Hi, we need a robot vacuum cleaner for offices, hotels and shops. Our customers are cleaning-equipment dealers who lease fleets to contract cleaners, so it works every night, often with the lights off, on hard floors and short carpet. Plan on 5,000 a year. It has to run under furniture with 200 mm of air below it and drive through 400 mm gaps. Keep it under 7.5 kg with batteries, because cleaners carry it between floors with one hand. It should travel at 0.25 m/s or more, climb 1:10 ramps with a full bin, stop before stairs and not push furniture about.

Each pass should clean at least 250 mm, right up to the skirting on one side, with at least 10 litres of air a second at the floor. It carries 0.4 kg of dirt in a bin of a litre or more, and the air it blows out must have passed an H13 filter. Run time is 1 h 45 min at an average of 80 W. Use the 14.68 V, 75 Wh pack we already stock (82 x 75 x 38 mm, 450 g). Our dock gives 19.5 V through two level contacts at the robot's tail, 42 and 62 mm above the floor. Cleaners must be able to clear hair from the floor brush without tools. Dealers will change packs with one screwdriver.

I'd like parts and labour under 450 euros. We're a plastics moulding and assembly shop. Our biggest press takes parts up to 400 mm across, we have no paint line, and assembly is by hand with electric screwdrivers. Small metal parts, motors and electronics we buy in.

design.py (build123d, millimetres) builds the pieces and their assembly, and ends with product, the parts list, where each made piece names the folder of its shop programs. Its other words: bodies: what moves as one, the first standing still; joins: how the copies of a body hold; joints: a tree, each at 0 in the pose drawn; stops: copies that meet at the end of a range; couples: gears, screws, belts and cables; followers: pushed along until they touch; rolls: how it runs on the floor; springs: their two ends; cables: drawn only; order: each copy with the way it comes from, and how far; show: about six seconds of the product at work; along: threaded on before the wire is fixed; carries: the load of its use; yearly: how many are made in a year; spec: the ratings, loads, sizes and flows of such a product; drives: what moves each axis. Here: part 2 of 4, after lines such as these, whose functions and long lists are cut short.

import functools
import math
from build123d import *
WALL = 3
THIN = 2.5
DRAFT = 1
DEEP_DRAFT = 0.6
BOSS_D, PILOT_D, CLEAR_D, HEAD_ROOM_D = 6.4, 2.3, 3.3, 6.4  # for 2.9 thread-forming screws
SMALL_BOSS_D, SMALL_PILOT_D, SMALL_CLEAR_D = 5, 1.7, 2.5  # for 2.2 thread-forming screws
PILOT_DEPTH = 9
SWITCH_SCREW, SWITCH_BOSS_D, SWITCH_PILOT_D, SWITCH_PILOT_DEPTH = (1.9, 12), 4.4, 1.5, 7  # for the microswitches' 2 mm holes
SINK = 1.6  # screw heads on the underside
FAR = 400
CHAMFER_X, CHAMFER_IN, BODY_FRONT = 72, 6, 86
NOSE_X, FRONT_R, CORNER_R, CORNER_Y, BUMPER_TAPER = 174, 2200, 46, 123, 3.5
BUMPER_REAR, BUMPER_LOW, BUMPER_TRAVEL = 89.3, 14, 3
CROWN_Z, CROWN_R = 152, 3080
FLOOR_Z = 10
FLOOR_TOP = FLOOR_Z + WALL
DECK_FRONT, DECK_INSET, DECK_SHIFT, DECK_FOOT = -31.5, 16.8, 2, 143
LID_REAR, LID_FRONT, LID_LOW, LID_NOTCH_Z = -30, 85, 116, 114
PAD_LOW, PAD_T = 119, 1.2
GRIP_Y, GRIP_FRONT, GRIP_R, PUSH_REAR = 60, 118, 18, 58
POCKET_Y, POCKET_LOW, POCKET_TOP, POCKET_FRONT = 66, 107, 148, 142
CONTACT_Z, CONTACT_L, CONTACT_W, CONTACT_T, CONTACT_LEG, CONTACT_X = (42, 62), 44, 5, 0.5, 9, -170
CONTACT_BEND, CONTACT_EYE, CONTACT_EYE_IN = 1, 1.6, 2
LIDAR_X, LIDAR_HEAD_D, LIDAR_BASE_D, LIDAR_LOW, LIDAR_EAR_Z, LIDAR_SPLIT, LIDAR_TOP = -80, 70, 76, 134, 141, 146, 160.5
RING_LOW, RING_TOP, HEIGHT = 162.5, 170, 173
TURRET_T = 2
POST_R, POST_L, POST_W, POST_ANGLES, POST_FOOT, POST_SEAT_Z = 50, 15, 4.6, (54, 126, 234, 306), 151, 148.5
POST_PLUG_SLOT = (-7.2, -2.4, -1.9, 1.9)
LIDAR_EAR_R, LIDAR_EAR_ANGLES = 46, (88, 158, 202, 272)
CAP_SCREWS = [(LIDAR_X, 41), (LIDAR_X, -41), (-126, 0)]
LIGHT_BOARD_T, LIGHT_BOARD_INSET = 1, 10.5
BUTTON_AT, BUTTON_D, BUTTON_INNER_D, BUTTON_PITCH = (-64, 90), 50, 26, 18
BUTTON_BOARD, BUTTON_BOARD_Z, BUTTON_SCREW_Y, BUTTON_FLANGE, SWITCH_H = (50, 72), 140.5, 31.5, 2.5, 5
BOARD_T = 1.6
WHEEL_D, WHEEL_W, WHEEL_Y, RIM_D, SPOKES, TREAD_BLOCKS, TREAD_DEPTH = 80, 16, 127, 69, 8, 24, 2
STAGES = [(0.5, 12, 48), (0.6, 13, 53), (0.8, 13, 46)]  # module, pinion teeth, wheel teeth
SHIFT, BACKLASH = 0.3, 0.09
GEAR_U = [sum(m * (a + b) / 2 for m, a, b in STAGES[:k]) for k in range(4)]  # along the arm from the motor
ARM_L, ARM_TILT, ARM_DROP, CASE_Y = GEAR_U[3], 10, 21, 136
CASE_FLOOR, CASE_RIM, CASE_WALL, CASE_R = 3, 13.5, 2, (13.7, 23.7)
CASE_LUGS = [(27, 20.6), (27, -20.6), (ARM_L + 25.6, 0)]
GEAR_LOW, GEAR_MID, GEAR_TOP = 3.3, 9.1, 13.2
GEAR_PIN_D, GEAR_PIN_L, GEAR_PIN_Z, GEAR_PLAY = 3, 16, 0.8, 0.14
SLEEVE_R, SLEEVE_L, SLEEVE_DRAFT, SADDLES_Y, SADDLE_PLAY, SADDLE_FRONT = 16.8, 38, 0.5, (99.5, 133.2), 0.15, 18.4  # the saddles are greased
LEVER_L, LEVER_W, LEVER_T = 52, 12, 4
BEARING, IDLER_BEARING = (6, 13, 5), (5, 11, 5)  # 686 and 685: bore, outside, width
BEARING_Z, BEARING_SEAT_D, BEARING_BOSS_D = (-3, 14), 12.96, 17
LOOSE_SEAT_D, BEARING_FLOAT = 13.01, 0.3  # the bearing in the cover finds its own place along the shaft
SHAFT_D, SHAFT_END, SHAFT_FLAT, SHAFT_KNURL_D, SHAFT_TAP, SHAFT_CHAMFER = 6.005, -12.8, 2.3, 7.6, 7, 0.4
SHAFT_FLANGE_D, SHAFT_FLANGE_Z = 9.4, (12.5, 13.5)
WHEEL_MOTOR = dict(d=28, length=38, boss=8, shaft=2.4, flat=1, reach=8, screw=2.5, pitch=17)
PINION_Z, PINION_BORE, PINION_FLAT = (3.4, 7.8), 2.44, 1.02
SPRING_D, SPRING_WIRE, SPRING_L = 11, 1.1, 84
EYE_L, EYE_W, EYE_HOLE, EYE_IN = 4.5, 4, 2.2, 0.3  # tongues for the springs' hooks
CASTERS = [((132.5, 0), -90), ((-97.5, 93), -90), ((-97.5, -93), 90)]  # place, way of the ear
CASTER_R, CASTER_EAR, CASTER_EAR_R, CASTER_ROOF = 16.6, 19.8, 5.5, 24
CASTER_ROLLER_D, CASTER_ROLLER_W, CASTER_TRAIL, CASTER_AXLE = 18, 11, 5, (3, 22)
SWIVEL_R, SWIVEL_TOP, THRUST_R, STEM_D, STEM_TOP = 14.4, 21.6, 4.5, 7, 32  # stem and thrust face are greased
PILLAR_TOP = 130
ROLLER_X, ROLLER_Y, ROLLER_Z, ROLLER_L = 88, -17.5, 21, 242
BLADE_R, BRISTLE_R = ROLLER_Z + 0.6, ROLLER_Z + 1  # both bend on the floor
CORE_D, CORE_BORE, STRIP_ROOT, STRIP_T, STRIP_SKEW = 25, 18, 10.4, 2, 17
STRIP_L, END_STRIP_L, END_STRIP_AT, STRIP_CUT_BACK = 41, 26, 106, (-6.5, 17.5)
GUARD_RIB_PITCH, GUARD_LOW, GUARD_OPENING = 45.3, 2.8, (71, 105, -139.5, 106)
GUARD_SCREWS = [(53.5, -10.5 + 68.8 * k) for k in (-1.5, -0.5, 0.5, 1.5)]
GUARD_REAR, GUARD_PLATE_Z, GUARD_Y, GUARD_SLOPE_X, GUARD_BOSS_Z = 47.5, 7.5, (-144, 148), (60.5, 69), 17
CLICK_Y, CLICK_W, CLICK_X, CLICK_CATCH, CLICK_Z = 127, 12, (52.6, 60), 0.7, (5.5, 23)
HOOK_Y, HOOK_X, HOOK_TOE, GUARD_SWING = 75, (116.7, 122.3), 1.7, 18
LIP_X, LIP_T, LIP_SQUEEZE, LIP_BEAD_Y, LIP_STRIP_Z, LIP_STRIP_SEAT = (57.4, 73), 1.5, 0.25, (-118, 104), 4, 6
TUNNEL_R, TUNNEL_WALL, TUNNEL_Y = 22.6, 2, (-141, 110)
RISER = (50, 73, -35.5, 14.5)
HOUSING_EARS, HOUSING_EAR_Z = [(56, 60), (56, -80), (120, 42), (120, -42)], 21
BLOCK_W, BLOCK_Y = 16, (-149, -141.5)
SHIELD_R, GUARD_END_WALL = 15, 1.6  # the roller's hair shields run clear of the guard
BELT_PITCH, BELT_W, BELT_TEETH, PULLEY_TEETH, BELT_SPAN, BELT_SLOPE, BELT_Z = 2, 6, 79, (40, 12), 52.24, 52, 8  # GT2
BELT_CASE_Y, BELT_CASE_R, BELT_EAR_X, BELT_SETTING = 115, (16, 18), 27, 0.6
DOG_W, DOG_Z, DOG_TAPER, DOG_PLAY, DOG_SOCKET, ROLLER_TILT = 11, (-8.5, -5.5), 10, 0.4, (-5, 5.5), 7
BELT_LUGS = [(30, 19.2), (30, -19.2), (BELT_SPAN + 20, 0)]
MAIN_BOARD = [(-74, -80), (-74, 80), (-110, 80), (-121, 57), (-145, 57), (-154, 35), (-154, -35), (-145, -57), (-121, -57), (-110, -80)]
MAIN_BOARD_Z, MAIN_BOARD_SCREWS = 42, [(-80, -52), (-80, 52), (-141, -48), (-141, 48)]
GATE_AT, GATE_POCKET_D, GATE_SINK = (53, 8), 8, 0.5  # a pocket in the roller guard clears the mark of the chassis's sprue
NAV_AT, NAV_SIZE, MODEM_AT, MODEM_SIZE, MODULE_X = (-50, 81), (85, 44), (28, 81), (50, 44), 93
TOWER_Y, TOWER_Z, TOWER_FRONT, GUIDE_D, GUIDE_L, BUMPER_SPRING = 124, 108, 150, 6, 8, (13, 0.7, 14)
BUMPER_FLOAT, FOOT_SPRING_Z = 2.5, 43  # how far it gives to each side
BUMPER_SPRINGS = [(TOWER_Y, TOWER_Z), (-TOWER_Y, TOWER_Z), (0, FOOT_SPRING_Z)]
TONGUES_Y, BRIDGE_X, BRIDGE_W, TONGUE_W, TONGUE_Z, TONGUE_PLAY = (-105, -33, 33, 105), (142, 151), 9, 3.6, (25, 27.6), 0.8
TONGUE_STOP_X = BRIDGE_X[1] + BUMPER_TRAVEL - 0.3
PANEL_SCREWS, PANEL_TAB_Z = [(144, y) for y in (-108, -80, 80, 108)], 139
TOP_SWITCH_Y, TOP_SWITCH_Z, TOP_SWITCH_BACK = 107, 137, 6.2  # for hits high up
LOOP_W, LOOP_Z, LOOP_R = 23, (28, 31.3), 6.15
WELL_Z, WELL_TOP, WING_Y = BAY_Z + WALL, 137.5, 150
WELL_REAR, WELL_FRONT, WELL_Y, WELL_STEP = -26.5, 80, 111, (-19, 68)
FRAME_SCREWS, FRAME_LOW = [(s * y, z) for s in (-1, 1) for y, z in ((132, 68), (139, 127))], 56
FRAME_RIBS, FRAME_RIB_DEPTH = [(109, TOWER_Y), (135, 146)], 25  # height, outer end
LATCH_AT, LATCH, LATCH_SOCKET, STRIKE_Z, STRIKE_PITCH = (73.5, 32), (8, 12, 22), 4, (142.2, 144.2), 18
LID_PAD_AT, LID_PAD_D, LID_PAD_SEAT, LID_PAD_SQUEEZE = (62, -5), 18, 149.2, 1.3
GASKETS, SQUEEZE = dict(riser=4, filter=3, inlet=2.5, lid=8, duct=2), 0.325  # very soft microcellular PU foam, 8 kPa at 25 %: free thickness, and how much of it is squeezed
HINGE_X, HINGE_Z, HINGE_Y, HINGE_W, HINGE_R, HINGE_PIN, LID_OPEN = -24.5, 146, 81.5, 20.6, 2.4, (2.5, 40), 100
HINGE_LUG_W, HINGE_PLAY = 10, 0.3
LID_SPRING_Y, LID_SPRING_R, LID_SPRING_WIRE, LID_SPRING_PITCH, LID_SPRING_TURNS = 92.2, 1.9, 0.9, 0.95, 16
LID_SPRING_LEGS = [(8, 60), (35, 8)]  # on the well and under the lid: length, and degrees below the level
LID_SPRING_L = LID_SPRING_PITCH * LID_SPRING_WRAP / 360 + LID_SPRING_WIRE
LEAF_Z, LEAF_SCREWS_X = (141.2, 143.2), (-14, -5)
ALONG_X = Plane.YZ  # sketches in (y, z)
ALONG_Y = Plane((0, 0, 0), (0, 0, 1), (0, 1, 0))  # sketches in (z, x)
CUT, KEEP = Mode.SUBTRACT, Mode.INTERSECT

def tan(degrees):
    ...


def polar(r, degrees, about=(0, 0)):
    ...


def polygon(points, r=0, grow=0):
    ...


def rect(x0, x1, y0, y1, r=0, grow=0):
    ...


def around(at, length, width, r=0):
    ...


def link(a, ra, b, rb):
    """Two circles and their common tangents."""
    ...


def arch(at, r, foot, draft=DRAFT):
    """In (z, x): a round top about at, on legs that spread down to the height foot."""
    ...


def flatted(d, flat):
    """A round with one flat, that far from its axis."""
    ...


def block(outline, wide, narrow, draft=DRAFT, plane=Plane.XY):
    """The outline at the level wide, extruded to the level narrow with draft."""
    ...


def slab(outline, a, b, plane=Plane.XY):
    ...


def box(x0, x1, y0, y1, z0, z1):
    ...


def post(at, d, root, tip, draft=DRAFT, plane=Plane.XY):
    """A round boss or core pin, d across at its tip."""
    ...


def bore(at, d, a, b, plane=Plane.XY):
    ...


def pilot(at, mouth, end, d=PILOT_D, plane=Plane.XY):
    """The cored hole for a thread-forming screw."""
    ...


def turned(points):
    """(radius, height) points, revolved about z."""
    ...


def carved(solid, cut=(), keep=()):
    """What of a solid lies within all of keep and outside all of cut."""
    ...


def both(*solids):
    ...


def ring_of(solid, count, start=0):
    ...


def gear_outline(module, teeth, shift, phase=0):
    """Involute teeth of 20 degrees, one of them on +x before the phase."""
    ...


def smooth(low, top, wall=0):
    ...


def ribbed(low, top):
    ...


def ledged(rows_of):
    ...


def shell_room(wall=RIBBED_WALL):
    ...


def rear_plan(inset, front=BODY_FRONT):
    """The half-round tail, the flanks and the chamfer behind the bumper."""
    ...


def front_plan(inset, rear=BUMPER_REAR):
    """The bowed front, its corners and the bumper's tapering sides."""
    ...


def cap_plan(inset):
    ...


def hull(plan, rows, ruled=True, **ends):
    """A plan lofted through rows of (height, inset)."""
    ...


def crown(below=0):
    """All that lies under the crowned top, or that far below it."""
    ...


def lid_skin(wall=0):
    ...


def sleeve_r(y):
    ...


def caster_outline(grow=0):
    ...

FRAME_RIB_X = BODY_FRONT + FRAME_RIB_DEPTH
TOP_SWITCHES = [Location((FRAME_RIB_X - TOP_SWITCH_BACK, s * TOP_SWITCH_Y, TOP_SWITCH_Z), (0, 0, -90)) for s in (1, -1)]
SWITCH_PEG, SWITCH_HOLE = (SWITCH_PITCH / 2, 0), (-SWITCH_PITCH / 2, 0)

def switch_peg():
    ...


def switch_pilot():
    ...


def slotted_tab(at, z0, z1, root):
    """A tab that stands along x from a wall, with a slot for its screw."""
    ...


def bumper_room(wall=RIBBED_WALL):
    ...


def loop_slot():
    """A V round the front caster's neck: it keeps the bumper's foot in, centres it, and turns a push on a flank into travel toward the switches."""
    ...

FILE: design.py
def make_bumper():
    spring_seat, stop = TOWER_FRONT + BUMPER_SPRING[2], TOWER_FRONT + BUMPER_TRAVEL + 0.25
    with BuildPart() as p:
        add(hull(front_plan, ribbed(BUMPER_LOW, CROWN_Z + 1)))
        add(hull(front_plan, bumper_room(), rear=BUMPER_REAR - 2), mode=CUT)
        add(crown(), mode=KEEP)
        # guide pins with spring seats, tongues and tabs for the top panel
        inner = [slotted_tab(at, PANEL_TAB_Z - THIN, PANEL_TAB_Z, NOSE_X) for at in PANEL_SCREWS]
        inner += [block(rect(y - TONGUE_W / 2, y + TONGUE_W / 2, *TONGUE_Z, grow=0.2), NOSE_X, BRIDGE_X[0] + 2, 0.5, ALONG_X) for y in TONGUES_Y]
        for w, low in ((2.2, TONGUE_Z[1] - 1), (BRIDGE_W, TONGUE_Z[1] + TONGUE_PLAY)):  # T-stops: a low knock goes into the chassis, past the switches
            inner += [block(rect(y - w / 2, y + w / 2, low, TONGUE_Z[1] + WALL), NOSE_X, TONGUE_STOP_X, 0.5, ALONG_X) for y in TONGUES_Y]
        inner.append(block(rect(-LOOP_W / 2, LOOP_W / 2, *LOOP_Z), NOSE_X, CASTERS[0][0][0] - LOOP_R - 3, 0.5, ALONG_X))
        inner += [post((y, TOWER_Z), GUIDE_D, NOSE_X, TOWER_FRONT - GUIDE_L, 0.5, ALONG_X) for y in (-TOWER_Y, TOWER_Y)]
        for at in BUMPER_SPRINGS:
            inner += [block(around(at, *size), NOSE_X, x, 0.5, ALONG_X) for w, t, x in ((11.4, 1.8, stop), (16, 1.9, spring_seat)) for size in ((w, t), (t, w))]
        inside = hull(front_plan, bumper_room(WALL / 2))
        add([carved(part, keep=[inside]) for part in inner])
        add([pilot((y, TOWER_Z), TOWER_FRONT - GUIDE_L, TOWER_FRONT + 10, plane=ALONG_X) for y in (-TOWER_Y, TOWER_Y)] + [slab(loop_slot(), *LOOP_Z)], mode=CUT)
    return p.part


def make_bumper_panel():
    with BuildPart() as p:
        edge = lambda wall: Pos(-DECK_SHIFT, 0) * hull(front_plan, [(DECK_FOOT - bool(wall), DECK_INSET + wall + 0.2 * bool(wall)), (CROWN_Z + 1, DECK_INSET + wall + 0.2 + 0.2 * bool(wall))], rear=BUMPER_REAR + DECK_SHIFT - wall)
        add(edge(0))
        add(crown(), mode=KEEP)
        add(carved(edge(2), keep=[crown(WALL)]), mode=CUT)
        add([carved(post(at, BOSS_D, CROWN_Z, PANEL_TAB_Z), keep=[crown(1)]) for at in PANEL_SCREWS])
        add([carved(block(rect(BUMPER_REAR + 2, 140, y - 0.8, y + 0.8), CROWN_Z, DECK_FOOT), keep=[crown(1)]) for y in (-120, -94, 94, 120)])  # ribs
        presser = block(rect(FRAME_RIB_X + BUMPER_TRAVEL - 0.15, FRAME_RIB_X + BUMPER_TRAVEL + 1.9, TOP_SWITCH_Y - 12.6, TOP_SWITCH_Y + 12.6), CROWN_Z, TOP_SWITCH_Z - 3, 0.5)
        add(both(carved(presser, keep=[crown(1)])))  # presses the top switch and stops on its seat
        add([pilot(at, PANEL_TAB_Z, PANEL_TAB_Z + PILOT_DEPTH - 1) for at in PANEL_SCREWS], mode=CUT)
        add(slab(rect(PUSH_REAR, GRIP_FRONT, -GRIP_Y, GRIP_Y, GRIP_R), DECK_FOOT, HEIGHT), mode=CUT)
    return p.part


def module_holes(at, size):
    return [(at[0] + s * (size[0] / 2 - 4), at[1] + s * (size[1] / 2 - 4)) for s in (-1, 1)]


MODULE_SCREWS = module_holes(NAV_AT, NAV_SIZE) + module_holes(MODEM_AT, MODEM_SIZE)


def well_face(z):
    """The outside of the well's front wall at the height z."""
    return WELL_FRONT + THIN - (WELL_TOP - z) * tan(DEEP_DRAFT)


def grip_pocket(wall):
    return rect(-POCKET_Y, POCKET_Y, POCKET_LOW, POCKET_TOP, 8 - wall, -wall)


def grip_mouth():
    return slab(rect(0, GRIP_FRONT + 1, -GRIP_Y - 1, GRIP_Y + 1, GRIP_R), WELL_TOP, FAR)


def lid_corners():
    return both(block(rect(WING_Y + 1, 200, LID_NOTCH_Z - 0.7, FAR), BODY_FRONT + 1, CHAMFER_X - 1, DRAFT, ALONG_X))


def make_handle_frame():
    """The body's front wall, with the handle recess, the chamfers behind the bumper and the bumper's guides."""
    back, towers = BODY_FRONT - WALL, [(y, TOWER_Z) for y in (-TOWER_Y, TOWER_Y)]
    with BuildPart() as p:
        add(hull(rear_plan, ledged(smooth)))
        add(box(-FAR, CHAMFER_X + 0.2, -FAR, FAR, 0, FAR), mode=CUT)
        add(hull(rear_plan, shell_room(), front=back), mode=CUT)
        add([box(0, FAR, -FAR, FAR, WELL_TOP, FAR), box(0, FAR, -156, 156, 0, FRAME_LOW)], mode=CUT)
        add(lid_corners(), mode=CUT)
        add(block(grip_pocket(0), BODY_FRONT, POCKET_FRONT, DRAFT, ALONG_X))
        add([post(at, 21, BODY_FRONT - 1, TOWER_FRONT, 1.5, ALONG_X) for at in towers])
        add([post(at, BOSS_D, BODY_FRONT - 1, MODULE_X, DRAFT, ALONG_X) for at in MODULE_SCREWS + FRAME_SCREWS] + [bore(at, BOSS_D, well_face(at[1]) + 0.03, back + 1, ALONG_X) for at in FRAME_SCREWS])
        add(both(*[block(rect(POCKET_Y - 8, y, z - 1.3, z + 1.3), BODY_FRONT - 1, FRAME_RIB_X, DRAFT, ALONG_X) for z, y in FRAME_RIBS]))  # carry the handle's load to the screws
        for place in TOP_SWITCHES:  # seats
            y = (place * Pos(*SWITCH_HOLE)).position.Y
            add(block(rect(y - SWITCH_BOSS_D / 2, y + SWITCH_BOSS_D / 2, TOP_SWITCH_Z - SWITCH_PILOT_DEPTH - 1.5, TOP_SWITCH_Z - 1.5), BODY_FRONT - 1, FRAME_RIB_X - 3.5, 0.5, ALONG_X))
            add([place * block(around((0, 0.5), 12, 5), -2, 0), place * switch_peg()])
            add(place * switch_pilot(), mode=CUT)
        add(block(grip_pocket(WALL), back - 1, POCKET_FRONT - WALL, DRAFT, ALONG_X), mode=CUT)
        add(grip_mouth(), mode=CUT)
        add([post(at, 16, back - 1, TOWER_FRONT - WALL, 1.5, ALONG_X) for at in towers], mode=CUT)
        add([block(around(at, 17.6, 10), TOWER_FRONT - 1, TOWER_FRONT - GUIDE_L, DRAFT, ALONG_X) for at in towers])
        r = GUIDE_D / 2 + 0.35
        add([block(link((y - BUMPER_FLOAT, z), r, (y + BUMPER_FLOAT, z), r), TOWER_FRONT + 1, TOWER_FRONT - GUIDE_L - 1, 0.5, ALONG_X) for y, z in towers], mode=CUT)  # slotted guides
        add([pilot(at, MODULE_X, back + 1.2, plane=ALONG_X) for at in MODULE_SCREWS] + [pilot(at, back - 2, MODULE_X - 2, plane=ALONG_X) for at in FRAME_SCREWS], mode=CUT)
    return p.part


POSTS = [Location((*polar(POST_R, a, (LIDAR_X, 0)), 0), (0, 0, a)) for a in POST_ANGLES]
POST_WIRE = polar(POST_R - 4.6, POST_ANGLES[1], (LIDAR_X, 0))
LIDAR_EARS = [polar(LIDAR_EAR_R, a, (LIDAR_X, 0)) for a in LIDAR_EAR_ANGLES]
BUTTON_SCREWS = [(BUTTON_AT[0], BUTTON_AT[1] + s * BUTTON_SCREW_Y) for s in (-1, 1)]
BUTTON_BOARD_TOP = BUTTON_BOARD_Z + BOARD_T


def post_outline(grow=0):
    reach = (POST_L - POST_W) / 2
    return link((-reach, 0), POST_W / 2 + grow, (reach, 0), POST_W / 2 + grow)


def make_rear_deck():
    with BuildPart() as p:
        edge = lambda wall: Pos(DECK_SHIFT, 0) * hull(rear_plan, [(DECK_FOOT - bool(wall), DECK_INSET + wall), (CROWN_Z + 1, DECK_INSET + wall + 0.2)])
        add(edge(0))
        add(crown(), mode=KEEP)
        add(carved(edge(2), keep=[crown(WALL)]), mode=CUT)
        add([box(DECK_FRONT, FAR, -FAR, FAR, 0, FAR), carved(box(DECK_FRONT - 2.5, 0, -FAR, FAR, 0, FAR), keep=[crown(1.3)])], mode=CUT)
        add(post((LIDAR_X, 0), LIDAR_HEAD_D + 9, CROWN_Z - 1.5, CROWN_Z + 0.8, 10))  # collar round the scanner
        # bosses and legs
        below = [post(at, BOSS_D, CROWN_Z, LIDAR_EAR_Z) for at in LIDAR_EARS] + [post(at, SMALL_BOSS_D, CROWN_Z, BUTTON_BOARD_TOP) for at in BUTTON_SCREWS]
        below += [post(at, 7, CROWN_Z, PILLAR_TOP, DEEP_DRAFT) for at, _ in CASTERS[1:]] + [place * slab(post_outline(1.5), POST_SEAT_Z, CROWN_Z) for place in POSTS]
        below += both(block(rect(DECK_FRONT - 4.3, DECK_FRONT - 1.7, 38, 50), CROWN_Z, COLLAR[3] + THIN + 0.1, 0.5))  # stand on the well's collar
        below += [post(BUTTON_AT, BUTTON_D + 4.8, CROWN_Z, BUTTON_BOARD_TOP + 0.8 * BUTTON_FLANGE)]
        add([carved(part, keep=[crown(1)]) for part in below])
        add([bore((LIDAR_X, 0), LIDAR_HEAD_D + 4, DECK_FOOT, HEIGHT), post(BUTTON_AT, BUTTON_D + 0.5, DECK_FOOT, CROWN_Z + 1)], mode=CUT)
        add(POSTS[1] * slab(rect(*POST_PLUG_SLOT, r=0.8), DECK_FOOT, HEIGHT), mode=CUT)  # lets the warning light's plug through
        add([place * slab(post_outline(0.15), POST_FOOT, HEIGHT) for place in POSTS] + [place * bore((0, 0), SMALL_CLEAR_D, DECK_FOOT, HEIGHT) for place in POSTS], mode=CUT)
        add([pilot(at, LIDAR_EAR_Z, LIDAR_EAR_Z + 8) for at in LIDAR_EARS] + [pilot(at, BUTTON_BOARD_TOP, BUTTON_BOARD_TOP + 5.6, SMALL_PILOT_D) for at in BUTTON_SCREWS], mode=CUT)
        add([pilot(at, PILLAR_TOP, PILLAR_TOP + 18) for at, _ in CASTERS[1:]], mode=CUT)
    return p.part


def lid_field():
    return block(rect(LID_REAR - 0.3, LID_FRONT + 0.3, -200, 200), LID_LOW, HEIGHT, 0.5)


def pad_field():
    return box(LID_REAR - 1, CHAMFER_X - 0.5, -FAR, FAR, PAD_LOW, FAR)


LEAF_SCREWS = [(x, s * HINGE_Y) for s in (1, -1) for x in LEAF_SCREWS_X]
STRIKE_SCREWS = [(LATCH_AT[0], LATCH_AT[1] + s * STRIKE_PITCH / 2) for s in (-1, 1)]

def make_lid():
    with BuildPart() as p:
        add(lid_skin())
        add(lid_field(), mode=KEEP)
        add(crown(), mode=KEEP)
        add(carved(lid_skin(3.6), keep=[crown(THIN)]), mode=CUT)
        add(carved(pad_field(), cut=[lid_skin(PAD_T)]), mode=CUT)
        # ribs, which let the bin pass when the lid is open, and seats for hinges, strike and foam pad
        below = [block(rect(x - 0.9, x + 0.9, -146, 146), CROWN_Z, z) for x, z in ((8, 144), (45, WELL_TOP + 2.5))] + [block(rect(LID_FRONT - 2.8, LID_FRONT - 0.6, -146, 146), CROWN_Z, WELL_TOP + 2.5)]
        below += [block(rect(8, LID_FRONT - 1.5, y - 0.9, y + 0.9), CROWN_Z, 144) for y in (-110, -25, 55, 110)]
        bosses = [(at, LEAF_Z[1]) for at in LEAF_SCREWS] + [(at, STRIKE_Z[1]) for at in STRIKE_SCREWS]
        below += [post(at, SMALL_BOSS_D, CROWN_Z, z) for at, z in bosses] + [post(LID_PAD_AT, LID_PAD_D + 2, CROWN_Z, LID_PAD_SEAT)]
        add([carved(part, keep=[crown(1)]) for part in below])
        add([pilot(at, z, z + 5.4, SMALL_PILOT_D) for at, z in bosses], mode=CUT)
        for half, room in ((HINGE_W / 2, 0), (HINGE_LUG_W / 2, HINGE_PLAY)):  # the leaf's eyes bear on the lid, the well's lug is free
            add(both(box(LID_REAR - 1, HINGE_X + 3.5, HINGE_Y - half - HINGE_PLAY, HINGE_Y + half + HINGE_PLAY, HINGE_Z, HINGE_Z + HINGE_R + room)), mode=CUT)
        add(both(box(LID_REAR - 1, HINGE_X + 7, HINGE_Y + HINGE_W / 2, LID_SPRING_Y + LID_SPRING_L + 0.4, HINGE_Z, HINGE_Z + HINGE_R + 0.1)), mode=CUT)  # keeps the springs on the pins
        field = lambda grow: slab(rect(PUSH_REAR, GRIP_FRONT, -GRIP_Y, GRIP_Y, GRIP_R + grow, grow), CROWN_Z - 3, HEIGHT)
        add(carved(field(0), cut=[field(-1), crown(0.5)]), mode=CUT)  # outline of the push field
    return p.part


@functools.cache
def make_left_pad():
    with BuildPart() as p:
        add(lid_skin())
        add(box(LID_REAR, CHAMFER_X - 0.6, 0, FAR, PAD_LOW + 0.1, FAR), mode=KEEP)
        add(crown(), mode=KEEP)
        add(lid_skin(PAD_T), mode=CUT)
    return p.part


def make_right_pad():
    with BuildPart() as p:
        add(make_left_pad())
        mirror(about=Plane.XZ, mode=Mode.REPLACE)
    return p.part


def make_hinge_leaf():
    """A fork round the well's lug, about its pin, which lies along y."""
    low, top = (z - HINGE_Z for z in LEAF_Z)
    with BuildPart() as p:
        add(slab(arch((0, 0), HINGE_R, low), -HINGE_W / 2, HINGE_W / 2, ALONG_Y))
        extrude(Plane.XY.offset(low) * rect(0, LEAF_SCREWS_X[1] - HINGE_X + 4, -HINGE_W / 2, HINGE_W / 2), amount=top - low)
        add([bore((x - HINGE_X, 0), SMALL_CLEAR_D, low, top) for x in LEAF_SCREWS_X] + [bore((0, 0), HINGE_PIN[0] - 0.02, -HINGE_W, HINGE_W, ALONG_Y)], mode=CUT)
        add(block(rect(-5, 4.8, -HINGE_LUG_W / 2, HINGE_LUG_W / 2, grow=HINGE_PLAY), HINGE_R + 1, low - 1, 0.5), mode=CUT)
    return p.part


LEG_ROOTS = [Plane((*polar(LID_SPRING_R, side - fall), z), z_dir=(*polar(1, -fall), 0)) for (_, fall), side, z in zip(LID_SPRING_LEGS, (-90, 90), (LID_SPRING_L - LID_SPRING_WIRE / 2, LID_SPRING_WIRE / 2))]
LEG_TIPS = [tuple(root.offset(length).origin) for root, (length, _) in zip(LEG_ROOTS, LID_SPRING_LEGS)]


def make_lid_spring():
    """A torsion spring on each hinge pin, which lies along z: the two swing the lid open once its latch is free."""
    with BuildPart() as p:
        add(coil(2 * LID_SPRING_R + LID_SPRING_WIRE, LID_SPRING_WIRE, LID_SPRING_L))
        for root, (length, _) in zip(LEG_ROOTS, LID_SPRING_LEGS):
            with BuildSketch(root):
                Circle(LID_SPRING_WIRE / 2 - 0.01)
            extrude(amount=length)
    return p.part


# ======== Turret and buttons
def make_turret_base():
    with BuildPart() as p:
        extrude(Plane.XY.offset(RING_LOW) * cap_plan(2.9), amount=TURRET_T)
        add([place * block(post_outline(0.1), RING_LOW, POST_FOOT, 0.5) for place in POSTS])
        add([place * pilot((0, 0), POST_FOOT, RING_LOW, SMALL_PILOT_D) for place in POSTS], mode=CUT)
        add([bore(at, SMALL_CLEAR_D, RING_LOW, HEIGHT) for at in CAP_SCREWS] + [post(POST_WIRE, 2, POST_FOOT, RING_LOW + TURRET_T, DEEP_DRAFT)], mode=CUT)
    return p.part


def make_light_ring():
    seat = RING_LOW + TURRET_T
    with BuildPart() as p:
        add(hull(cap_plan, [(RING_LOW, 0.7), (RING_LOW + 1.2, 0), (seat + 1.5, 0.9), (seat + 3.7, 2.9), (RING_TOP, 5.6)]))
        add(hull(cap_plan, [(RING_LOW, 2.6), (seat, 2.7)]), mode=CUT)
        add(hull(cap_plan, [(seat, 3.8), (seat + 2, 4.2), (RING_TOP - 1.2, 7.6), (RING_TOP, 7.7)]), mode=CUT)
    return p.part


def make_turret_cap():
    foot = RING_LOW + TURRET_T + LIGHT_BOARD_T
    with BuildPart() as p:
        add(hull(cap_plan, [(RING_TOP, 5.9), (RING_TOP + 0.8, 5.95), (RING_TOP + 1.7, 7.6), (HEIGHT - 0.5, 10.2), (HEIGHT, 14)]))
        add(hull(cap_plan, [(RING_TOP - 1.5, 8), (RING_TOP, 7.9)]))
        add(hull(cap_plan, [(RING_TOP - 2, 9.4), (RING_TOP + 0.7, 10)]), mode=CUT)
        add([post(at, SMALL_BOSS_D, RING_TOP + 1, foot) for at in CAP_SCREWS])
        add([pilot(at, foot, RING_TOP + 1.2, SMALL_PILOT_D) for at in CAP_SCREWS], mode=CUT)
    return p.part


def make_button_pad():
    """Three keys in one disc."""
    x, y = BUTTON_AT
    with BuildPart() as p:
        add(post(BUTTON_AT, BUTTON_D, BUTTON_BOARD_TOP, CROWN_Z + 1))
        add(crown(-0.3), mode=KEEP)
        flange = [bore(BUTTON_AT, BUTTON_D + 4, BUTTON_BOARD_TOP, BUTTON_BOARD_TOP + BUTTON_FLANGE)] + [slab(link(BUTTON_AT, 9, at, 4.2), BUTTON_BOARD_TOP, BUTTON_BOARD_TOP + BUTTON_FLANGE) for at in BUTTON_SCREWS]
        add(flange)  # its eyes sit on the deck's bosses
        add([bore(at, SMALL_BOSS_D + 0.1, 0, HEIGHT) for at in BUTTON_SCREWS], mode=CUT)
        add(carved(post(BUTTON_AT, BUTTON_D - 3.2, BUTTON_BOARD_TOP, CROWN_Z), keep=[crown(2)]), mode=CUT)
        add([carved(post((x + k * BUTTON_PITCH, y), 4, CROWN_Z, BUTTON_BOARD_TOP + SWITCH_H + 0.25), keep=[crown(1)]) for k in (-1, 0, 1)])  # plungers
        seams = [carved(bore(BUTTON_AT, BUTTON_INNER_D + 1, DECK_FOOT, HEIGHT), cut=[crown(0.4)]), carved(box(x - 0.5, x + 0.5, y - BUTTON_D, y + BUTTON_D, DECK_FOOT, HEIGHT), cut=[crown(0.4)])]
        add([carved(seam, cut=[bore(BUTTON_AT, BUTTON_INNER_D - 1, 0, FAR)]) for seam in seams], mode=CUT)
    return p.part


def bare_board(outline, holes, d, thickness):
    with BuildPart() as p:
        with BuildSketch():
            add(outline)
            with Locations(*holes):
                Circle(d / 2, mode=CUT)
        extrude(amount=thickness)
    return p.part


def make_main_board():
    return bare_board(polygon(MAIN_BOARD), MAIN_BOARD_SCREWS, 3.2, BOARD_T)


def make_button_board():
    return bare_board(around(BUTTON_AT, *BUTTON_BOARD, 4), BUTTON_SCREWS, 2.7, BOARD_T)


def make_light_board():
    return bare_board(cap_plan(LIGHT_BOARD_INSET), CAP_SCREWS + [POST_WIRE], 2.7, LIGHT_BOARD_T)


def make_charging_bar():
    """Its face lies on z = 0, its legs point up through the shell."""
    half = CONTACT_L / 2
    with BuildPart() as p:
        with BuildSketch(Plane.XZ):
            add(rect(-half, half, 0, CONTACT_LEG + 5, CONTACT_BEND + CONTACT_T))
            add(rect(CONTACT_T - half, half - CONTACT_T, CONTACT_T, CONTACT_LEG + 4, CONTACT_BEND), mode=CUT)
            add(rect(-CONTACT_L, CONTACT_L, CONTACT_LEG, FAR), mode=CUT)
        extrude(amount=CONTACT_W / 2, both=True)
        add(bore((0, CONTACT_LEG - CONTACT_EYE_IN), CONTACT_EYE, -CONTACT_L, CONTACT_L, ALONG_X), mode=CUT)  # solder eyes
    return p.part


# ======== Wheel drives: z points outward, x along the arm from its motor
def case_body(ends, radii, lugs):
    """The open case of a drive, with the seat of the inner bearing at the first end."""
    with BuildPart() as p:
        add(block(link(ends[0], radii[0] + 0.15, ends[1], radii[1] + 0.15), 0, CASE_RIM, DEEP_DRAFT))
        add([post(at, SMALL_BOSS_D + 0.6, 0, CASE_RIM) for at in lugs])
        add(block(link(ends[0], radii[0] - CASE_WALL, ends[1], radii[1] - CASE_WALL), CASE_RIM, CASE_FLOOR), mode=CUT)
        add(post(ends[0], BEARING_BOSS_D, 0.5, BEARING_Z[0] - 1.5))
        add([bore(ends[0], BEARING_SEAT_D, BEARING_Z[0], CASE_FLOOR), bore(ends[0], 10.4, -FAR, 0)] + [pilot(at, CASE_RIM, CASE_FLOOR, SMALL_PILOT_D) for at in lugs], mode=CUT)
        add(post(ends[0], BEARING_SEAT_D, CASE_FLOOR, CASE_FLOOR - 0.5, 45), mode=CUT)
    return p.part


def case_lid(ends, radii, lugs):
    top, seat = CASE_RIM + CASE_WALL, BEARING_Z[1] + BEARING[2] + BEARING_FLOAT
    with BuildPart() as p:
        add(block(link(ends[0], radii[0], ends[1], radii[1]), CASE_RIM, top, 55))
        add([post(at, SMALL_BOSS_D + 1, CASE_RIM, top) for at in lugs])
        spigot = lambda inset: link(ends[0], radii[0] - CASE_WALL - inset, ends[1], radii[1] - CASE_WALL - inset)
        add(carved(slab(spigot(0.1), CASE_RIM - 1.2, CASE_RIM), cut=[slab(spigot(1.1), 0, CASE_RIM), box(12, 42, -FAR, FAR, 0, FAR)]))  # a spigot at each end
        add(post(ends[0], BEARING_BOSS_D, CASE_RIM + 1, seat + 2))
        add([bore(ends[0], LOOSE_SEAT_D, CASE_RIM, seat), bore(ends[0], 10.4, CASE_RIM, seat + 0.6)] + [bore(at, SMALL_CLEAR_D, 0, top) for at in lugs], mode=CUT)
        add(post(ends[0], LOOSE_SEAT_D, CASE_RIM, CASE_RIM + 0.4, 45), mode=CUT)
    return p.part


def motor_screws(motor, at=(0, 0)):
    return [(at[0], at[1] + s * motor["pitch"] / 2) for s in (-1, 1)]


def motor_holes(motor, at, z0, z1, slide=0):
    """For the motor's boss and screws; slots, if it can slide so far each way along x."""
    holes = [(at, motor["boss"] + 0.1)] + [(hole, motor["screw"] + 0.4) for hole in motor_screws(motor, at)]
    return [slab(link((x - slide, y), d / 2, (x + slide, y), d / 2), z0, z1) if slide else bore((x, y), d, z0, z1) for (x, y), d in holes]


WHEEL_CASE = ([(ARM_L, 0), (0, 0)], CASE_R[::-1], CASE_LUGS)
BELT_CASE = ([(0, 0), (BELT_SPAN, 0)], BELT_CASE_R, BELT_LUGS)
BELT_EARS = [polar(BELT_EAR_X, BELT_SLOPE + a) for a in (0, 180)]


@functools.cache
def make_right_gearcase():
    with BuildPart() as p:
        add(case_body(*WHEEL_CASE))
        # the sleeve round the motor is the arm's pivot; the lever takes the spring and meets the stops
        add(turned([(WHEEL_MOTOR["d"] / 2 + 0.1, 0), (WHEEL_MOTOR["d"] / 2 + 0.45, -SLEEVE_L), (sleeve_r(CASE_Y - SLEEVE_L) - SADDLE_PLAY, -SLEEVE_L), (SLEEVE_R, 0), (SLEEVE_R, CASE_FLOOR - 0.5), (0, CASE_FLOOR - 0.5), (0, 0)]))
        lever = slab(rect(CASE_R[0] - 1, LEVER_L + 4, -LEVER_W / 2, LEVER_W / 2, 1), 0, LEVER_T)
        tongue = slab(rect(LEVER_L - EYE_W / 2, LEVER_L + EYE_W / 2, -LEVER_W / 2 - EYE_L, 0), 0, LEVER_T)
        add([carved(part, cut=[bore((LEVER_L, -LEVER_W / 2 - EYE_IN), EYE_HOLE, 0, LEVER_T)]).rotate(Axis.Z, 90 + ARM_TILT) for part in (lever, tongue)])
        add(motor_holes(WHEEL_MOTOR, (0, 0), 0, CASE_FLOOR) + [bore((u, 0), GEAR_PIN_D - 0.03, GEAR_PIN_Z, CASE_FLOOR) for u in GEAR_U[1:3]], mode=CUT)
    return p.part


def make_left_gearcase():
    with BuildPart() as p:
        add(make_right_gearcase())
        mirror(about=Plane.XZ, mode=Mode.REPLACE)
    return p.part


def make_gearcase_cover():
    top = GEAR_PIN_Z + GEAR_PIN_L
    with BuildPart() as p:
        add(case_lid(*WHEEL_CASE))
        add([post((u, 0), BOSS_D, CASE_RIM + 1, top + 1.6) for u in GEAR_U[1:3]])
        add([bore((u, 0), GEAR_PIN_D + 0.1, CASE_RIM, top + 0.3) for u in GEAR_U[1:3]], mode=CUT)
    return p.part


def make_motor_pinion():
    module, teeth, _ = STAGES[0]
    with BuildPart() as p:
        extrude(Plane.XY.offset(PINION_Z[0]) * gear_outline(module, teeth, SHIFT), amount=PINION_Z[1] - PINION_Z[0])
        add(slab(flatted(PINION_BORE, PINION_FLAT), 0, CASE_RIM), mode=CUT)  # on the shaft's flat, with retaining compound
    return p.part


def gear_recess(stage, hub_r, z0, z1):
    module, _, teeth = STAGES[stage]
    return carved(bore((0, 0), module * teeth - 7 * module - 1, z0, z1), cut=[bore((0, 0), 2 * hub_r, z0, z1)])


def make_first_gear():
    step = GEAR_LOW + 4
    with BuildPart() as p:
        extrude(Plane.XY.offset(GEAR_LOW) * gear_outline(STAGES[0][0], STAGES[0][2], -SHIFT, 180 / STAGES[0][2]), amount=step - GEAR_LOW)
        extrude(Plane.XY.offset(step) * gear_outline(*STAGES[1][:2], SHIFT), amount=GEAR_TOP - step)
        add([post((0, 0), GEAR_PIN_D + GEAR_PLAY, GEAR_LOW, GEAR_TOP, 0.5), gear_recess(0, 3.4, GEAR_LOW, GEAR_LOW + 2)], mode=CUT)
    return p.part


def make_second_gear():
    with BuildPart() as p:
        extrude(Plane.XY.offset(GEAR_LOW) * gear_outline(*STAGES[2][:2], SHIFT), amount=GEAR_MID - GEAR_LOW)
        extrude(Plane.XY.offset(GEAR_MID) * gear_outline(STAGES[1][0], STAGES[1][2], -SHIFT), amount=GEAR_TOP - GEAR_MID)
        add([post((0, 0), GEAR_PIN_D + GEAR_PLAY, GEAR_TOP, GEAR_LOW, 0.5), gear_recess(1, 3.6, GEAR_TOP - 2, GEAR_TOP)], mode=CUT)
    return p.part


def knurl_seat():
    """The bore of a hub that is pressed on the shaft's knurl, up to its flange."""
    return [bore((0, 0), SHAFT_KNURL_D - 0.08, 0, CASE_RIM), post((0, 0), SHAFT_KNURL_D - 0.08, SHAFT_FLANGE_Z[0], SHAFT_FLANGE_Z[0] - 0.4, 45)]


def make_output_gear():
    top = GEAR_MID - 0.5
    with BuildPart() as p:
        extrude(Plane.XY.offset(GEAR_LOW) * gear_outline(STAGES[2][0], STAGES[2][2], -SHIFT, 180 / STAGES[2][2]), amount=top - GEAR_LOW)
        add(gear_recess(2, 6.2, top - 2.8, top), mode=CUT)
        add(post((0, 0), 12, top, SHAFT_FLANGE_Z[0]))
        add(knurl_seat(), mode=CUT)
    return p.part


SHAFT_STEPS = (SHAFT_END, BEARING_Z[0] + BEARING[2], BEARING_Z[1], BEARING_Z[1] + BEARING[2])


def make_output_shaft():
    """Knurled in the middle for its gear or pulley, which stops on the flange; 686 bearings on both sides."""
    end, first, second, top = SHAFT_STEPS
    r, c = SHAFT_D / 2, SHAFT_CHAMFER
    with BuildPart() as p:
        with BuildSketch(Plane.XZ):
            Polygon((0, end), (r - c, end), (r, end + c), (r, first), (SHAFT_KNURL_D / 2, first), (SHAFT_KNURL_D / 2, second), (r, second), (r, top - c), (r - c, top), (0, top), align=None)
        revolve(axis=Axis.Z)
        add(bore((0, 0), SHAFT_FLANGE_D, *SHAFT_FLANGE_Z))
        add([box(SHAFT_FLAT, 10, -10, 10, end, BEARING_Z[0]), bore((0, 0), 3, end, end + SHAFT_TAP), bore((0, 0), 2.5, end, end + SHAFT_TAP + 2)], mode=CUT)
    return p.part


WHEEL_FACES = (WHEEL_Y - CASE_Y - WHEEL_W / 2, WHEEL_Y - CASE_Y + WHEEL_W / 2)
HUB_FACE = SHAFT_END - 0.2


def make_wheel_hub():
    (low, top), r = WHEEL_FACES, RIM_D / 2
    mid, web = (low + top) / 2, HUB_FACE + THIN
    with BuildPart() as p:
        with BuildSketch(Plane.XZ):
            Polygon((0, HUB_FACE), (r - 2.6, HUB_FACE), (r - 2.5, low), (r - 0.15, low), (r, mid - 1), (r + 1, mid - 1), (r + 1, mid + 1), (r, mid + 1), (r - 0.15, top), (r - 2.4, top), (r - 2.6, web), (5.7, web), (5.6, -5), (4, -5), (4, BEARING_Z[0]), (0, BEARING_Z[0]), align=None)
        revolve(axis=Axis.Z)
        add(ring_of(block(rect(5, r - 1.5, -0.9, 0.9), web - 1, -5.2), SPOKES) + ring_of(block(rect(6, r - 1.5, -0.9, 0.9), HUB_FACE + 1, low + 0.5), SPOKES))
        add(turned([(5, HUB_FACE + 1), (5.1, low + 0.3), (6.9, low + 0.3), (7, HUB_FACE + 1)]))
        add(slab(flatted(BEARING[0] + 0.1, SHAFT_FLAT + 0.05), low, 0), mode=CUT)
    return p.part


def make_tyre():
    (low, top), r = WHEEL_FACES, RIM_D / 2
    mid, tread = (low + top) / 2, WHEEL_D / 2
    with BuildPart() as p:
        with BuildSketch(Plane.XZ):
            Polygon((r - 0.15, low), (tread - 1, low), (tread, low + 2), (tread, top - 2), (tread - 1, top), (r - 0.15, top), (r, mid + 1), (r + 1, mid + 1), (r + 1, mid - 1), (r, mid - 1), align=None)
        revolve(axis=Axis.Z)
        groove = lambda z0, z1: box(tread - TREAD_DEPTH, tread + 1, -1.4, 1.4, z0, z1)
        add(ring_of(groove(low, mid), TREAD_BLOCKS) + ring_of(groove(mid, top), TREAD_BLOCKS, 180 / TREAD_BLOCKS), mode=CUT)
    return p.part


def coil(d, wire, length):
    with BuildPart() as p:
        with BuildSketch():
            Circle(d / 2)
            Circle(d / 2 - wire, mode=CUT)
        extrude(amount=length)
    return p.part


def make_wheel_spring():
    return coil(SPRING_D, SPRING_WIRE, SPRING_L)


def make_bumper_spring():
    return coil(*BUMPER_SPRING)


# ======== Casters, about the swivel axis
def make_caster_housing():
    with BuildPart() as p:
        extrude(Plane.XY.offset(FLOOR_Z) * caster_outline(), amount=WALL)
        add([post((0, 0), 2 * CASTER_R - 0.4, FLOOR_TOP, CASTER_ROOF), post((0, 0), 11.6, CASTER_ROOF, STEM_TOP - 0.3)])
        add([post((0, 0), 2 * SWIVEL_R + 0.4, FLOOR_Z, SWIVEL_TOP), post((0, 0), STEM_D + 0.35, SWIVEL_TOP, STEM_TOP, 0.5)], mode=CUT)
        add([bore((CASTER_EAR, 0), CLEAR_D, 0, FLOOR_TOP), bore((CASTER_EAR, 0), HEAD_ROOM_D, 0, FLOOR_Z + SINK)], mode=CUT)
    return p.part


def caster_pocket():
    """The roller's room in the swivel, open to the rear."""
    return block(rect(-2 * SWIVEL_R, CASTER_ROLLER_D / 2 - CASTER_TRAIL, -CASTER_ROLLER_W / 2, CASTER_ROLLER_W / 2, grow=0.55), 5, CASTER_ROLLER_D + 1.2, 0.5)


def make_caster_swivel():
    axle, top = (CASTER_ROLLER_D / 2, -CASTER_TRAIL), SWIVEL_TOP - 0.6
    with BuildPart() as p:
        with BuildSketch(Plane.XZ):
            Polygon((0, 5.5), (10.5, 5.5), (13, 7), (SWIVEL_R, FLOOR_Z + 1), (SWIVEL_R - 0.3, top), (THRUST_R, top), (THRUST_R, SWIVEL_TOP), (STEM_D / 2 + 0.1, SWIVEL_TOP), (STEM_D / 2, STEM_TOP), (0, STEM_TOP), align=None)
        revolve(axis=Axis.Z)
        half = CASTER_ROLLER_W / 2 + 0.4
        add(caster_pocket(), mode=CUT)
        hollow = turned([(0, 7.3), (10, 7.3), (11.6, 8.3), (SWIVEL_R - 2.2, FLOOR_Z + 1), (SWIVEL_R - 2, top + 1), (0, top + 1)])
        add(carved(hollow, cut=[block(rect(-20, 6.7, -half - 1.9, half + 1.9), 7, top + 2), slab(arch(axle, 2.7, 7), -20, 20, ALONG_Y)]), mode=CUT)  # cored from above
        add([bore(axle, CASTER_AXLE[0] - 0.04, -20, 20, ALONG_Y), pilot((0, 0), STEM_TOP, SWIVEL_TOP)], mode=CUT)
    return p.part


def make_caster_roller():
    r, half = CASTER_ROLLER_D / 2, CASTER_ROLLER_W / 2
    with BuildPart() as p:
        with BuildSketch(Plane.XZ):
            with BuildLine():
                ThreePointArc((r - 1.6, -half), (r, 0), (r - 1.6, half))
                cored = [(r - 3, half), (r - 3.2, 1.2), (3.5, 1.2), (3.4, half), (CASTER_AXLE[0] / 2 + 0.1, half)]
                Polyline((r - 1.6, half), *cored, *[(x, -z) for x, z in cored[::-1]], (r - 1.6, -half))
            make_face()
        revolve(axis=Axis.Z)
    return p.part


# ======== Roller unit
ROLLER_AXIS = (ROLLER_Z, ROLLER_X)
RISER_TOP = WELL_Z - GASKETS["riser"] * (1 - SQUEEZE)


def make_brush_housing():
    """The roller's tunnel and the riser to the bin."""
    right, left = TUNNEL_Y
    ends = lambda grow: block(rect(0, 200, right, left, grow=grow + 0.3), FLOOR_TOP - 1, WELL_Z, 0.5)
    pocket = lambda grow, top: block(rect(ROLLER_X - BLOCK_W / 2 - 0.3, ROLLER_X + BLOCK_W / 2 + 0.3, BLOCK_Y[0] - 0.4, right + 1, grow=grow), FLOOR_TOP, top, 0.5)
    with BuildPart() as p:
        add(carved(slab(arch(ROLLER_AXIS, TUNNEL_R + TUNNEL_WALL, FLOOR_TOP), -FAR / 2, FAR / 2, ALONG_Y), keep=[ends(THIN)]))
        add([block(rect(*RISER, r=6.5, grow=THIN + 0.4), FLOOR_TOP, RISER_TOP, 0.5), pocket(2, ROLLER_Z + BLOCK_W / 2 + 2)])
        add([post(at, 10.6, FLOOR_TOP, HOUSING_EAR_Z + THIN) for at in HOUSING_EARS] + [block(rect(x, ROLLER_X, y - 1.3, y + 1.3), FLOOR_TOP, HOUSING_EAR_Z + THIN) for x, y in HOUSING_EARS])  # cups on the chassis' bosses
        add([post(at, BOSS_D + 0.4, FLOOR_TOP, HOUSING_EAR_Z) for at in HOUSING_EARS], mode=CUT)
        add([slab(arch((ROLLER_Z, ROLLER_X + s * BELT_EAR_X), BOSS_D / 2, FLOOR_TOP), left - 7, BELT_CASE_Y, ALONG_Y) for s in (-1, 1)])
        add(carved(slab(arch(ROLLER_AXIS, TUNNEL_R, 0), -FAR / 2, FAR / 2, ALONG_Y), keep=[ends(0)]), mode=CUT)
        add([block(rect(*RISER, r=4, grow=0.4), FLOOR_TOP - 1, WELL_Z + 1, 0.5), pocket(0, ROLLER_Z + BLOCK_W / 2 + 0.1)], mode=CUT)
        add([slab(arch(ROLLER_AXIS, BEARING_BOSS_D / 2 + 0.15, 0), left - 1, BELT_CASE_Y, ALONG_Y)] + [block(around((ROLLER_X + s * (BELT_EAR_X - 0.8), left - 1), 4, 8), FLOOR_TOP, ROLLER_Z - 3) for s in (-1, 1)], mode=CUT)
        add([bore(at, CLEAR_D, 0, WELL_Z) for at in HOUSING_EARS] + [bore((ROLLER_Z, ROLLER_X + s * BELT_EAR_X), PILOT_D, left - 4, BELT_CASE_Y, ALONG_Y) for s in (-1, 1)], mode=CUT)
    return p.part


def guard_section(wall=0):
    """In (z, x): the trough under the roller, or the room inside it."""
    knee, foot = GUARD_SLOPE_X
    rear = knee - (foot - knee) * (FLOOR_Z - GUARD_PLATE_Z) / (GUARD_PLATE_Z - GUARD_LOW)
    return polygon([(FLOOR_Z + wall, rear + 0.25 * wall), (GUARD_LOW + wall, foot + 0.25 * wall), (GUARD_LOW + wall, 108 - 0.5 * wall), (FLOOR_Z + wall, 116.5 - 0.5 * wall)])


def guard_tab(side, y):
    """A side view in (z, x), as wide as a latch, with draft both ways from the guard's top face."""
    widths = polygon([(y + s * (CLICK_W / 2 - abs(z - FLOOR_Z) * tan(DRAFT)), z) for s in (-1, 1) for z in (0, FLOOR_Z, 30)[::s]])
    return carved(slab(side, y - CLICK_W, y + CLICK_W, ALONG_Y), keep=[slab(widths, 0, FAR, ALONG_X)])


def click_form():
    """The outer form of the left latch."""
    (rear, front), (low, top) = CLICK_X, CLICK_Z
    catch = rear - CLICK_CATCH
    return guard_tab(polygon([(low, catch), (FLOOR_TOP + 0.6, catch), (FLOOR_TOP + 4, rear + 0.6), (top, rear + 1.2), (top, front - 1.6), (FLOOR_Z, front - 0.6), (low, front - 0.6)]), CLICK_Y)


def hook_form():
    """The outer form of the left hook."""
    stem, toe = HOOK_X[1] - 2.3, HOOK_X[1] + HOOK_TOE
    return guard_tab(polygon([(GUARD_PLATE_Z, 113), (GUARD_PLATE_Z, toe), (FLOOR_TOP + 1, toe), (FLOOR_TOP + 2, toe - 0.5), (FLOOR_TOP + 2, stem + 0.1), (FLOOR_Z, stem), (FLOOR_Z, 113)]), HOOK_Y)


def make_roller_guard():
    """Hooks in at its front edge and clicks home on two U-springs, which a finger presses forward to free it."""
    x0, x1, y0, y1 = GUARD_OPENING
    (rear, front), bend, seat, stem = CLICK_X, CLICK_Z[1] - 1.4, FLOOR_TOP + 0.1, HOOK_X[1] - 0.3
    span = lambda wall: block(rect(0, 200, *GUARD_Y, grow=-wall), FLOOR_Z + wall, 0, 8)
    across = lambda points, y0=0, y1=FAR: slab(polygon(points), y0, y1, ALONG_Y)
    with BuildPart() as p:
        add(carved(slab(guard_section(), -FAR / 2, FAR / 2, ALONG_Y), keep=[span(0)]))
        add([slab(rect(GUARD_REAR, 62, GUARD_Y[0] + 0.5, GUARD_Y[1] - 0.5, 2), GUARD_PLATE_Z, FLOOR_Z), slab(around((ROLLER_X, sum(BLOCK_Y) / 2 - 1), BLOCK_W + 6, 13, 2), GUARD_PLATE_Z, FLOOR_Z)])
        add(both(carved(hook_form(), cut=[across([(0, stem - 0.2), (seat, stem), (seat, FAR), (0, FAR)])])))
        add(carved(slab(guard_section(2), -FAR / 2, FAR / 2, ALONG_Y), keep=[span(GUARD_END_WALL)]), mode=CUT)
        add(slab(around((ROLLER_X, BLOCK_Y[0] + 2.5), 10, 3), GUARD_PLATE_Z, ROLLER_Z - BLOCK_W / 2))  # holds the bearing block up
        # a dam under the tunnel's end wall shuts the nozzle off from the belt drive
        dam = block(rect(0, 200, TUNNEL_Y[1] + 0.3, TUNNEL_Y[1] + 0.3 + THIN), GUARD_LOW, FLOOR_TOP - 0.2)
        add(carved(dam, keep=[slab(guard_section(), 0, FAR, ALONG_Y)]))
        add(carved(dam, keep=[block(around((ROLLER_X, TUNNEL_Y[1]), 2 * TUNNEL_R - 1, 20), FLOOR_Z - 1, FLOOR_TOP, 3)], cut=[bore(ROLLER_AXIS, BEARING_BOSS_D + 0.7, 0, FAR, ALONG_Y)]))
        add(slab(rect(*GUARD_OPENING, r=2), 0, FLOOR_Z), mode=CUT)
        add([block(rect(x0 - 1, x1 + 1, y - 1.3, y + 1.3), GUARD_LOW + 2, GUARD_LOW) for y in (ROLLER_Y + k * GUARD_RIB_PITCH for k in range(-2, 3))])
        # latches
        add(both(box(0, front - 2.1, CLICK_Y - CLICK_W / 2 - 1.2, CLICK_Y + CLICK_W / 2 + 1.2, 0, FLOOR_Z)), mode=CUT)
        under_catch = across([(0, 0), (0, rear + 0.5), (seat, rear + 0.3), (seat, 0)])
        gap = across([(0, rear + 1.5), (FLOOR_TOP, rear + 1.8), (bend, rear + 2.5), (bend, front - 2.9), (FLOOR_Z, front - 2.1), (GUARD_PLATE_Z + 0.5, front - 2.1), (GUARD_PLATE_Z + 0.5, FAR), (0, FAR)])
        add(both(carved(click_form(), cut=[under_catch, gap])))
        # bosses for the lip's strip and a groove for its bead
        add([post(at, BOSS_D, FLOOR_Z - 1, GUARD_BOSS_Z) for at in GUARD_SCREWS])
        add([pilot(at, GUARD_PLATE_Z, GUARD_BOSS_Z - 1) for at in GUARD_SCREWS] + [lip_bead(0.15), post(GATE_AT, GATE_POCKET_D - 1, FLOOR_Z, FLOOR_Z - GATE_SINK, 45)], mode=CUT)
    return p.part


def lip_bead(grow=0):
    return slab(rect(LIP_X[0], LIP_X[0] + 1.2, *LIP_BEAD_Y, grow=grow), GUARD_PLATE_Z - 0.5, GUARD_PLATE_Z + 1 + grow)


LIP_UNDERSIDE = [(GUARD_PLATE_Z - LIP_T, LIP_X[0]), (GUARD_PLATE_Z - LIP_T, GUARD_SLOPE_X[0] - 0.3), (0, LIP_X[1] - 1.4), (0, LIP_X[1])]  # in (z, x)
LIP_STRIP_TOP = [(GUARD_PLATE_Z, GUARD_REAR), (GUARD_PLATE_Z, LIP_X[0] - 0.3)] + [(GUARD_PLATE_Z - LIP_T + LIP_SQUEEZE - drop, x) for drop, x in ((0, LIP_X[0] - 0.2), (0, GUARD_SLOPE_X[0] - 0.3), (1.4, GUARD_SLOPE_X[0] + 2.4))]


def make_rear_lip():
    """Lies on the guard's rear slope and wipes the floor behind the roller."""
    knee, foot = GUARD_SLOPE_X
    tip = GUARD_LOW - (LIP_X[1] - foot) * (GUARD_PLATE_Z - GUARD_LOW) / (foot - knee)
    with BuildPart() as p:
        add(slab(polygon(LIP_UNDERSIDE + [(tip, LIP_X[1]), (GUARD_PLATE_Z, knee), (GUARD_PLATE_Z, LIP_X[0])]), *GUARD_OPENING[2:], ALONG_Y))
        add(lip_bead())
    return p.part


def make_lip_strip():
    """Clamps the lip to the guard, and comes off with it."""
    with BuildPart() as p:
        add(slab(polygon(LIP_STRIP_TOP + [(LIP_STRIP_Z, LIP_STRIP_TOP[-1][1] - 0.1), (LIP_STRIP_Z, GUARD_REAR + 1.5)]), *GUARD_OPENING[2:], ALONG_Y))
        add(box(0, LIP_X[0] - 0.2, -FAR, CLICK_W / 2 + 1.2 - CLICK_Y, 0, FLOOR_Z), mode=CUT)  # room for the right latch
        add([bore(at, CLEAR_D, 0, FLOOR_Z) for at in GUARD_SCREWS] + [post(at, HEAD_ROOM_D, 0, LIP_STRIP_SEAT, 3) for at in GUARD_SCREWS], mode=CUT)
    return p.part


STRIPS = {"middle": (STRIP_L, [k * GUARD_RIB_PITCH for k in (-1.5, -0.5, 0.5, 1.5)]), "left": (END_STRIP_L, [END_STRIP_AT]), "right": (END_STRIP_L, [-END_STRIP_AT])}  # length, places along the roller


def strip_outline(kind, reach):
    """A strip that leans across the roller's axis; x along it, outward from its middle, y from the axis."""
    half = STRIPS[kind][0] / 2
    arc = lambda r: [(x, math.sqrt(r * r - (x * math.sin(math.radians(STRIP_SKEW))) ** 2)) for x in (-half, 0, half)]
    root, tip = arc(STRIP_ROOT), arc(reach)
    with BuildSketch() as s:
        with BuildLine():
            ThreePointArc(*root)
            ThreePointArc(*tip)
            Line(root[0], tip[0])
            Line(root[2], tip[2])
        make_face()
        if kind == "right":  # cut back, so that the corner brush passes under it
            add(rect(STRIP_CUT_BACK[0], FAR, STRIP_CUT_BACK[1], FAR), mode=CUT)
    return s.face()


def strip_places(kind, start):
    """In two opposite rows, each a V whose outer ends lead, and sweep toward the riser; the roller's axis is z."""
    return [Rot(0, 0, start + turn) * Pos(0, 0, z) * Rot(0, -math.copysign(90 + STRIP_SKEW, z), 0) * Pos(0, 0, -STRIP_T / 2) for turn in (0, 180) for z in STRIPS[kind][1]]

def make_roller_blade(kind="middle"):
    with BuildPart() as p:
        extrude(strip_outline(kind, BLADE_R), amount=STRIP_T)
    return p.part


def make_left_end_blade():
    return make_roller_blade("left")


def make_right_end_blade():
    return make_roller_blade("right")


def make_bristle_strip(kind="middle"):
    with BuildPart() as p:
        with BuildSketch():
            add(strip_outline(kind, BRISTLE_R))
            with Locations((0, 14.5 + 5)), GridLocations(7, 0, int(STRIPS[kind][0] // 7), 1):
                Rectangle(0.8, 10, mode=CUT)
        extrude(amount=STRIP_T)
    return p.part


def make_roller_core():
    half = ROLLER_L / 2
    with BuildPart() as p:
        with BuildSketch(Plane.XZ):
            Polygon((CORE_D / 2, -half), (CORE_D / 2, half), (CORE_BORE / 2, half), (CORE_BORE / 2 - half * tan(0.55), 0), (CORE_BORE / 2, -half), align=None)
        revolve(axis=Axis.Z)
        add([place * slab(strip_outline(kind, BLADE_R), 0, STRIP_T) for kind in STRIPS for place in strip_places(kind, 0) + strip_places(kind, 90)], mode=CUT)
    return p.part


def roller_cap(hub_r, hub_top):
    """A hair shield on a plug for the core, whose end is z = 0."""
    r = CORE_BORE / 2 - 0.05
    return turned([(0, -7), (r - 1.7, -7), (r - 1.7, -8), (r - 0.07, -8), (r, 0), (SHIELD_R, 0), (SHIELD_R, 2), (hub_r + 0.1, 2), (hub_r, hub_top), (0, hub_top)])


def make_drive_dog():
    """A tapered square on the shaft, over which the roller tilts out."""
    with BuildPart() as p:
        add([slab(around((0, 0), DOG_W, DOG_W, 2), *DOG_Z), block(around((0, 0), DOG_W, DOG_W, 2), DOG_Z[0], HUB_FACE, DOG_TAPER), bore((0, 0), 8, DOG_Z[1], BEARING_Z[0])])
        add(slab(flatted(BEARING[0] + 0.1, SHAFT_FLAT + 0.05), HUB_FACE, 0), mode=CUT)
    return p.part


def make_drive_cap():
    floor, mouth = DOG_SOCKET
    with BuildPart() as p:
        add(roller_cap(CORE_BORE / 2, mouth))
        add(block(around((0, 0), DOG_W + DOG_PLAY, DOG_W + DOG_PLAY, 2), mouth, floor, 0.5), mode=CUT)
    return p.part


IDLER_Z = ROLLER_Y - ROLLER_L / 2 - BLOCK_Y[1]  # from the core's end to the bearing


def make_idler_cap():
    with BuildPart() as p:
        add(roller_cap(5, 2.2))
        add(bore((0, 0), 6.8, 2, IDLER_Z))
        add([turned([(5, -8), (5.1, 0), (7.1, 0), (7.3, -8)]), bore((0, 0), IDLER_BEARING[0] - 0.05, -8, IDLER_Z)], mode=CUT)
    return p.part


def make_bearing_block():
    depth, seat = BLOCK_Y[1] - BLOCK_Y[0], IDLER_BEARING[1] - 0.06
    with BuildPart() as p:
        add(block(around((0, 0), BLOCK_W, BLOCK_W, 4), 0, depth, 0.5))
        add([bore((0, 0), seat, 0, IDLER_BEARING[2]), bore((0, 0), 9, 0, IDLER_BEARING[2] + 0.7), post((0, 0), seat, 0, 0.4, 45)], mode=CUT)
    return p.part
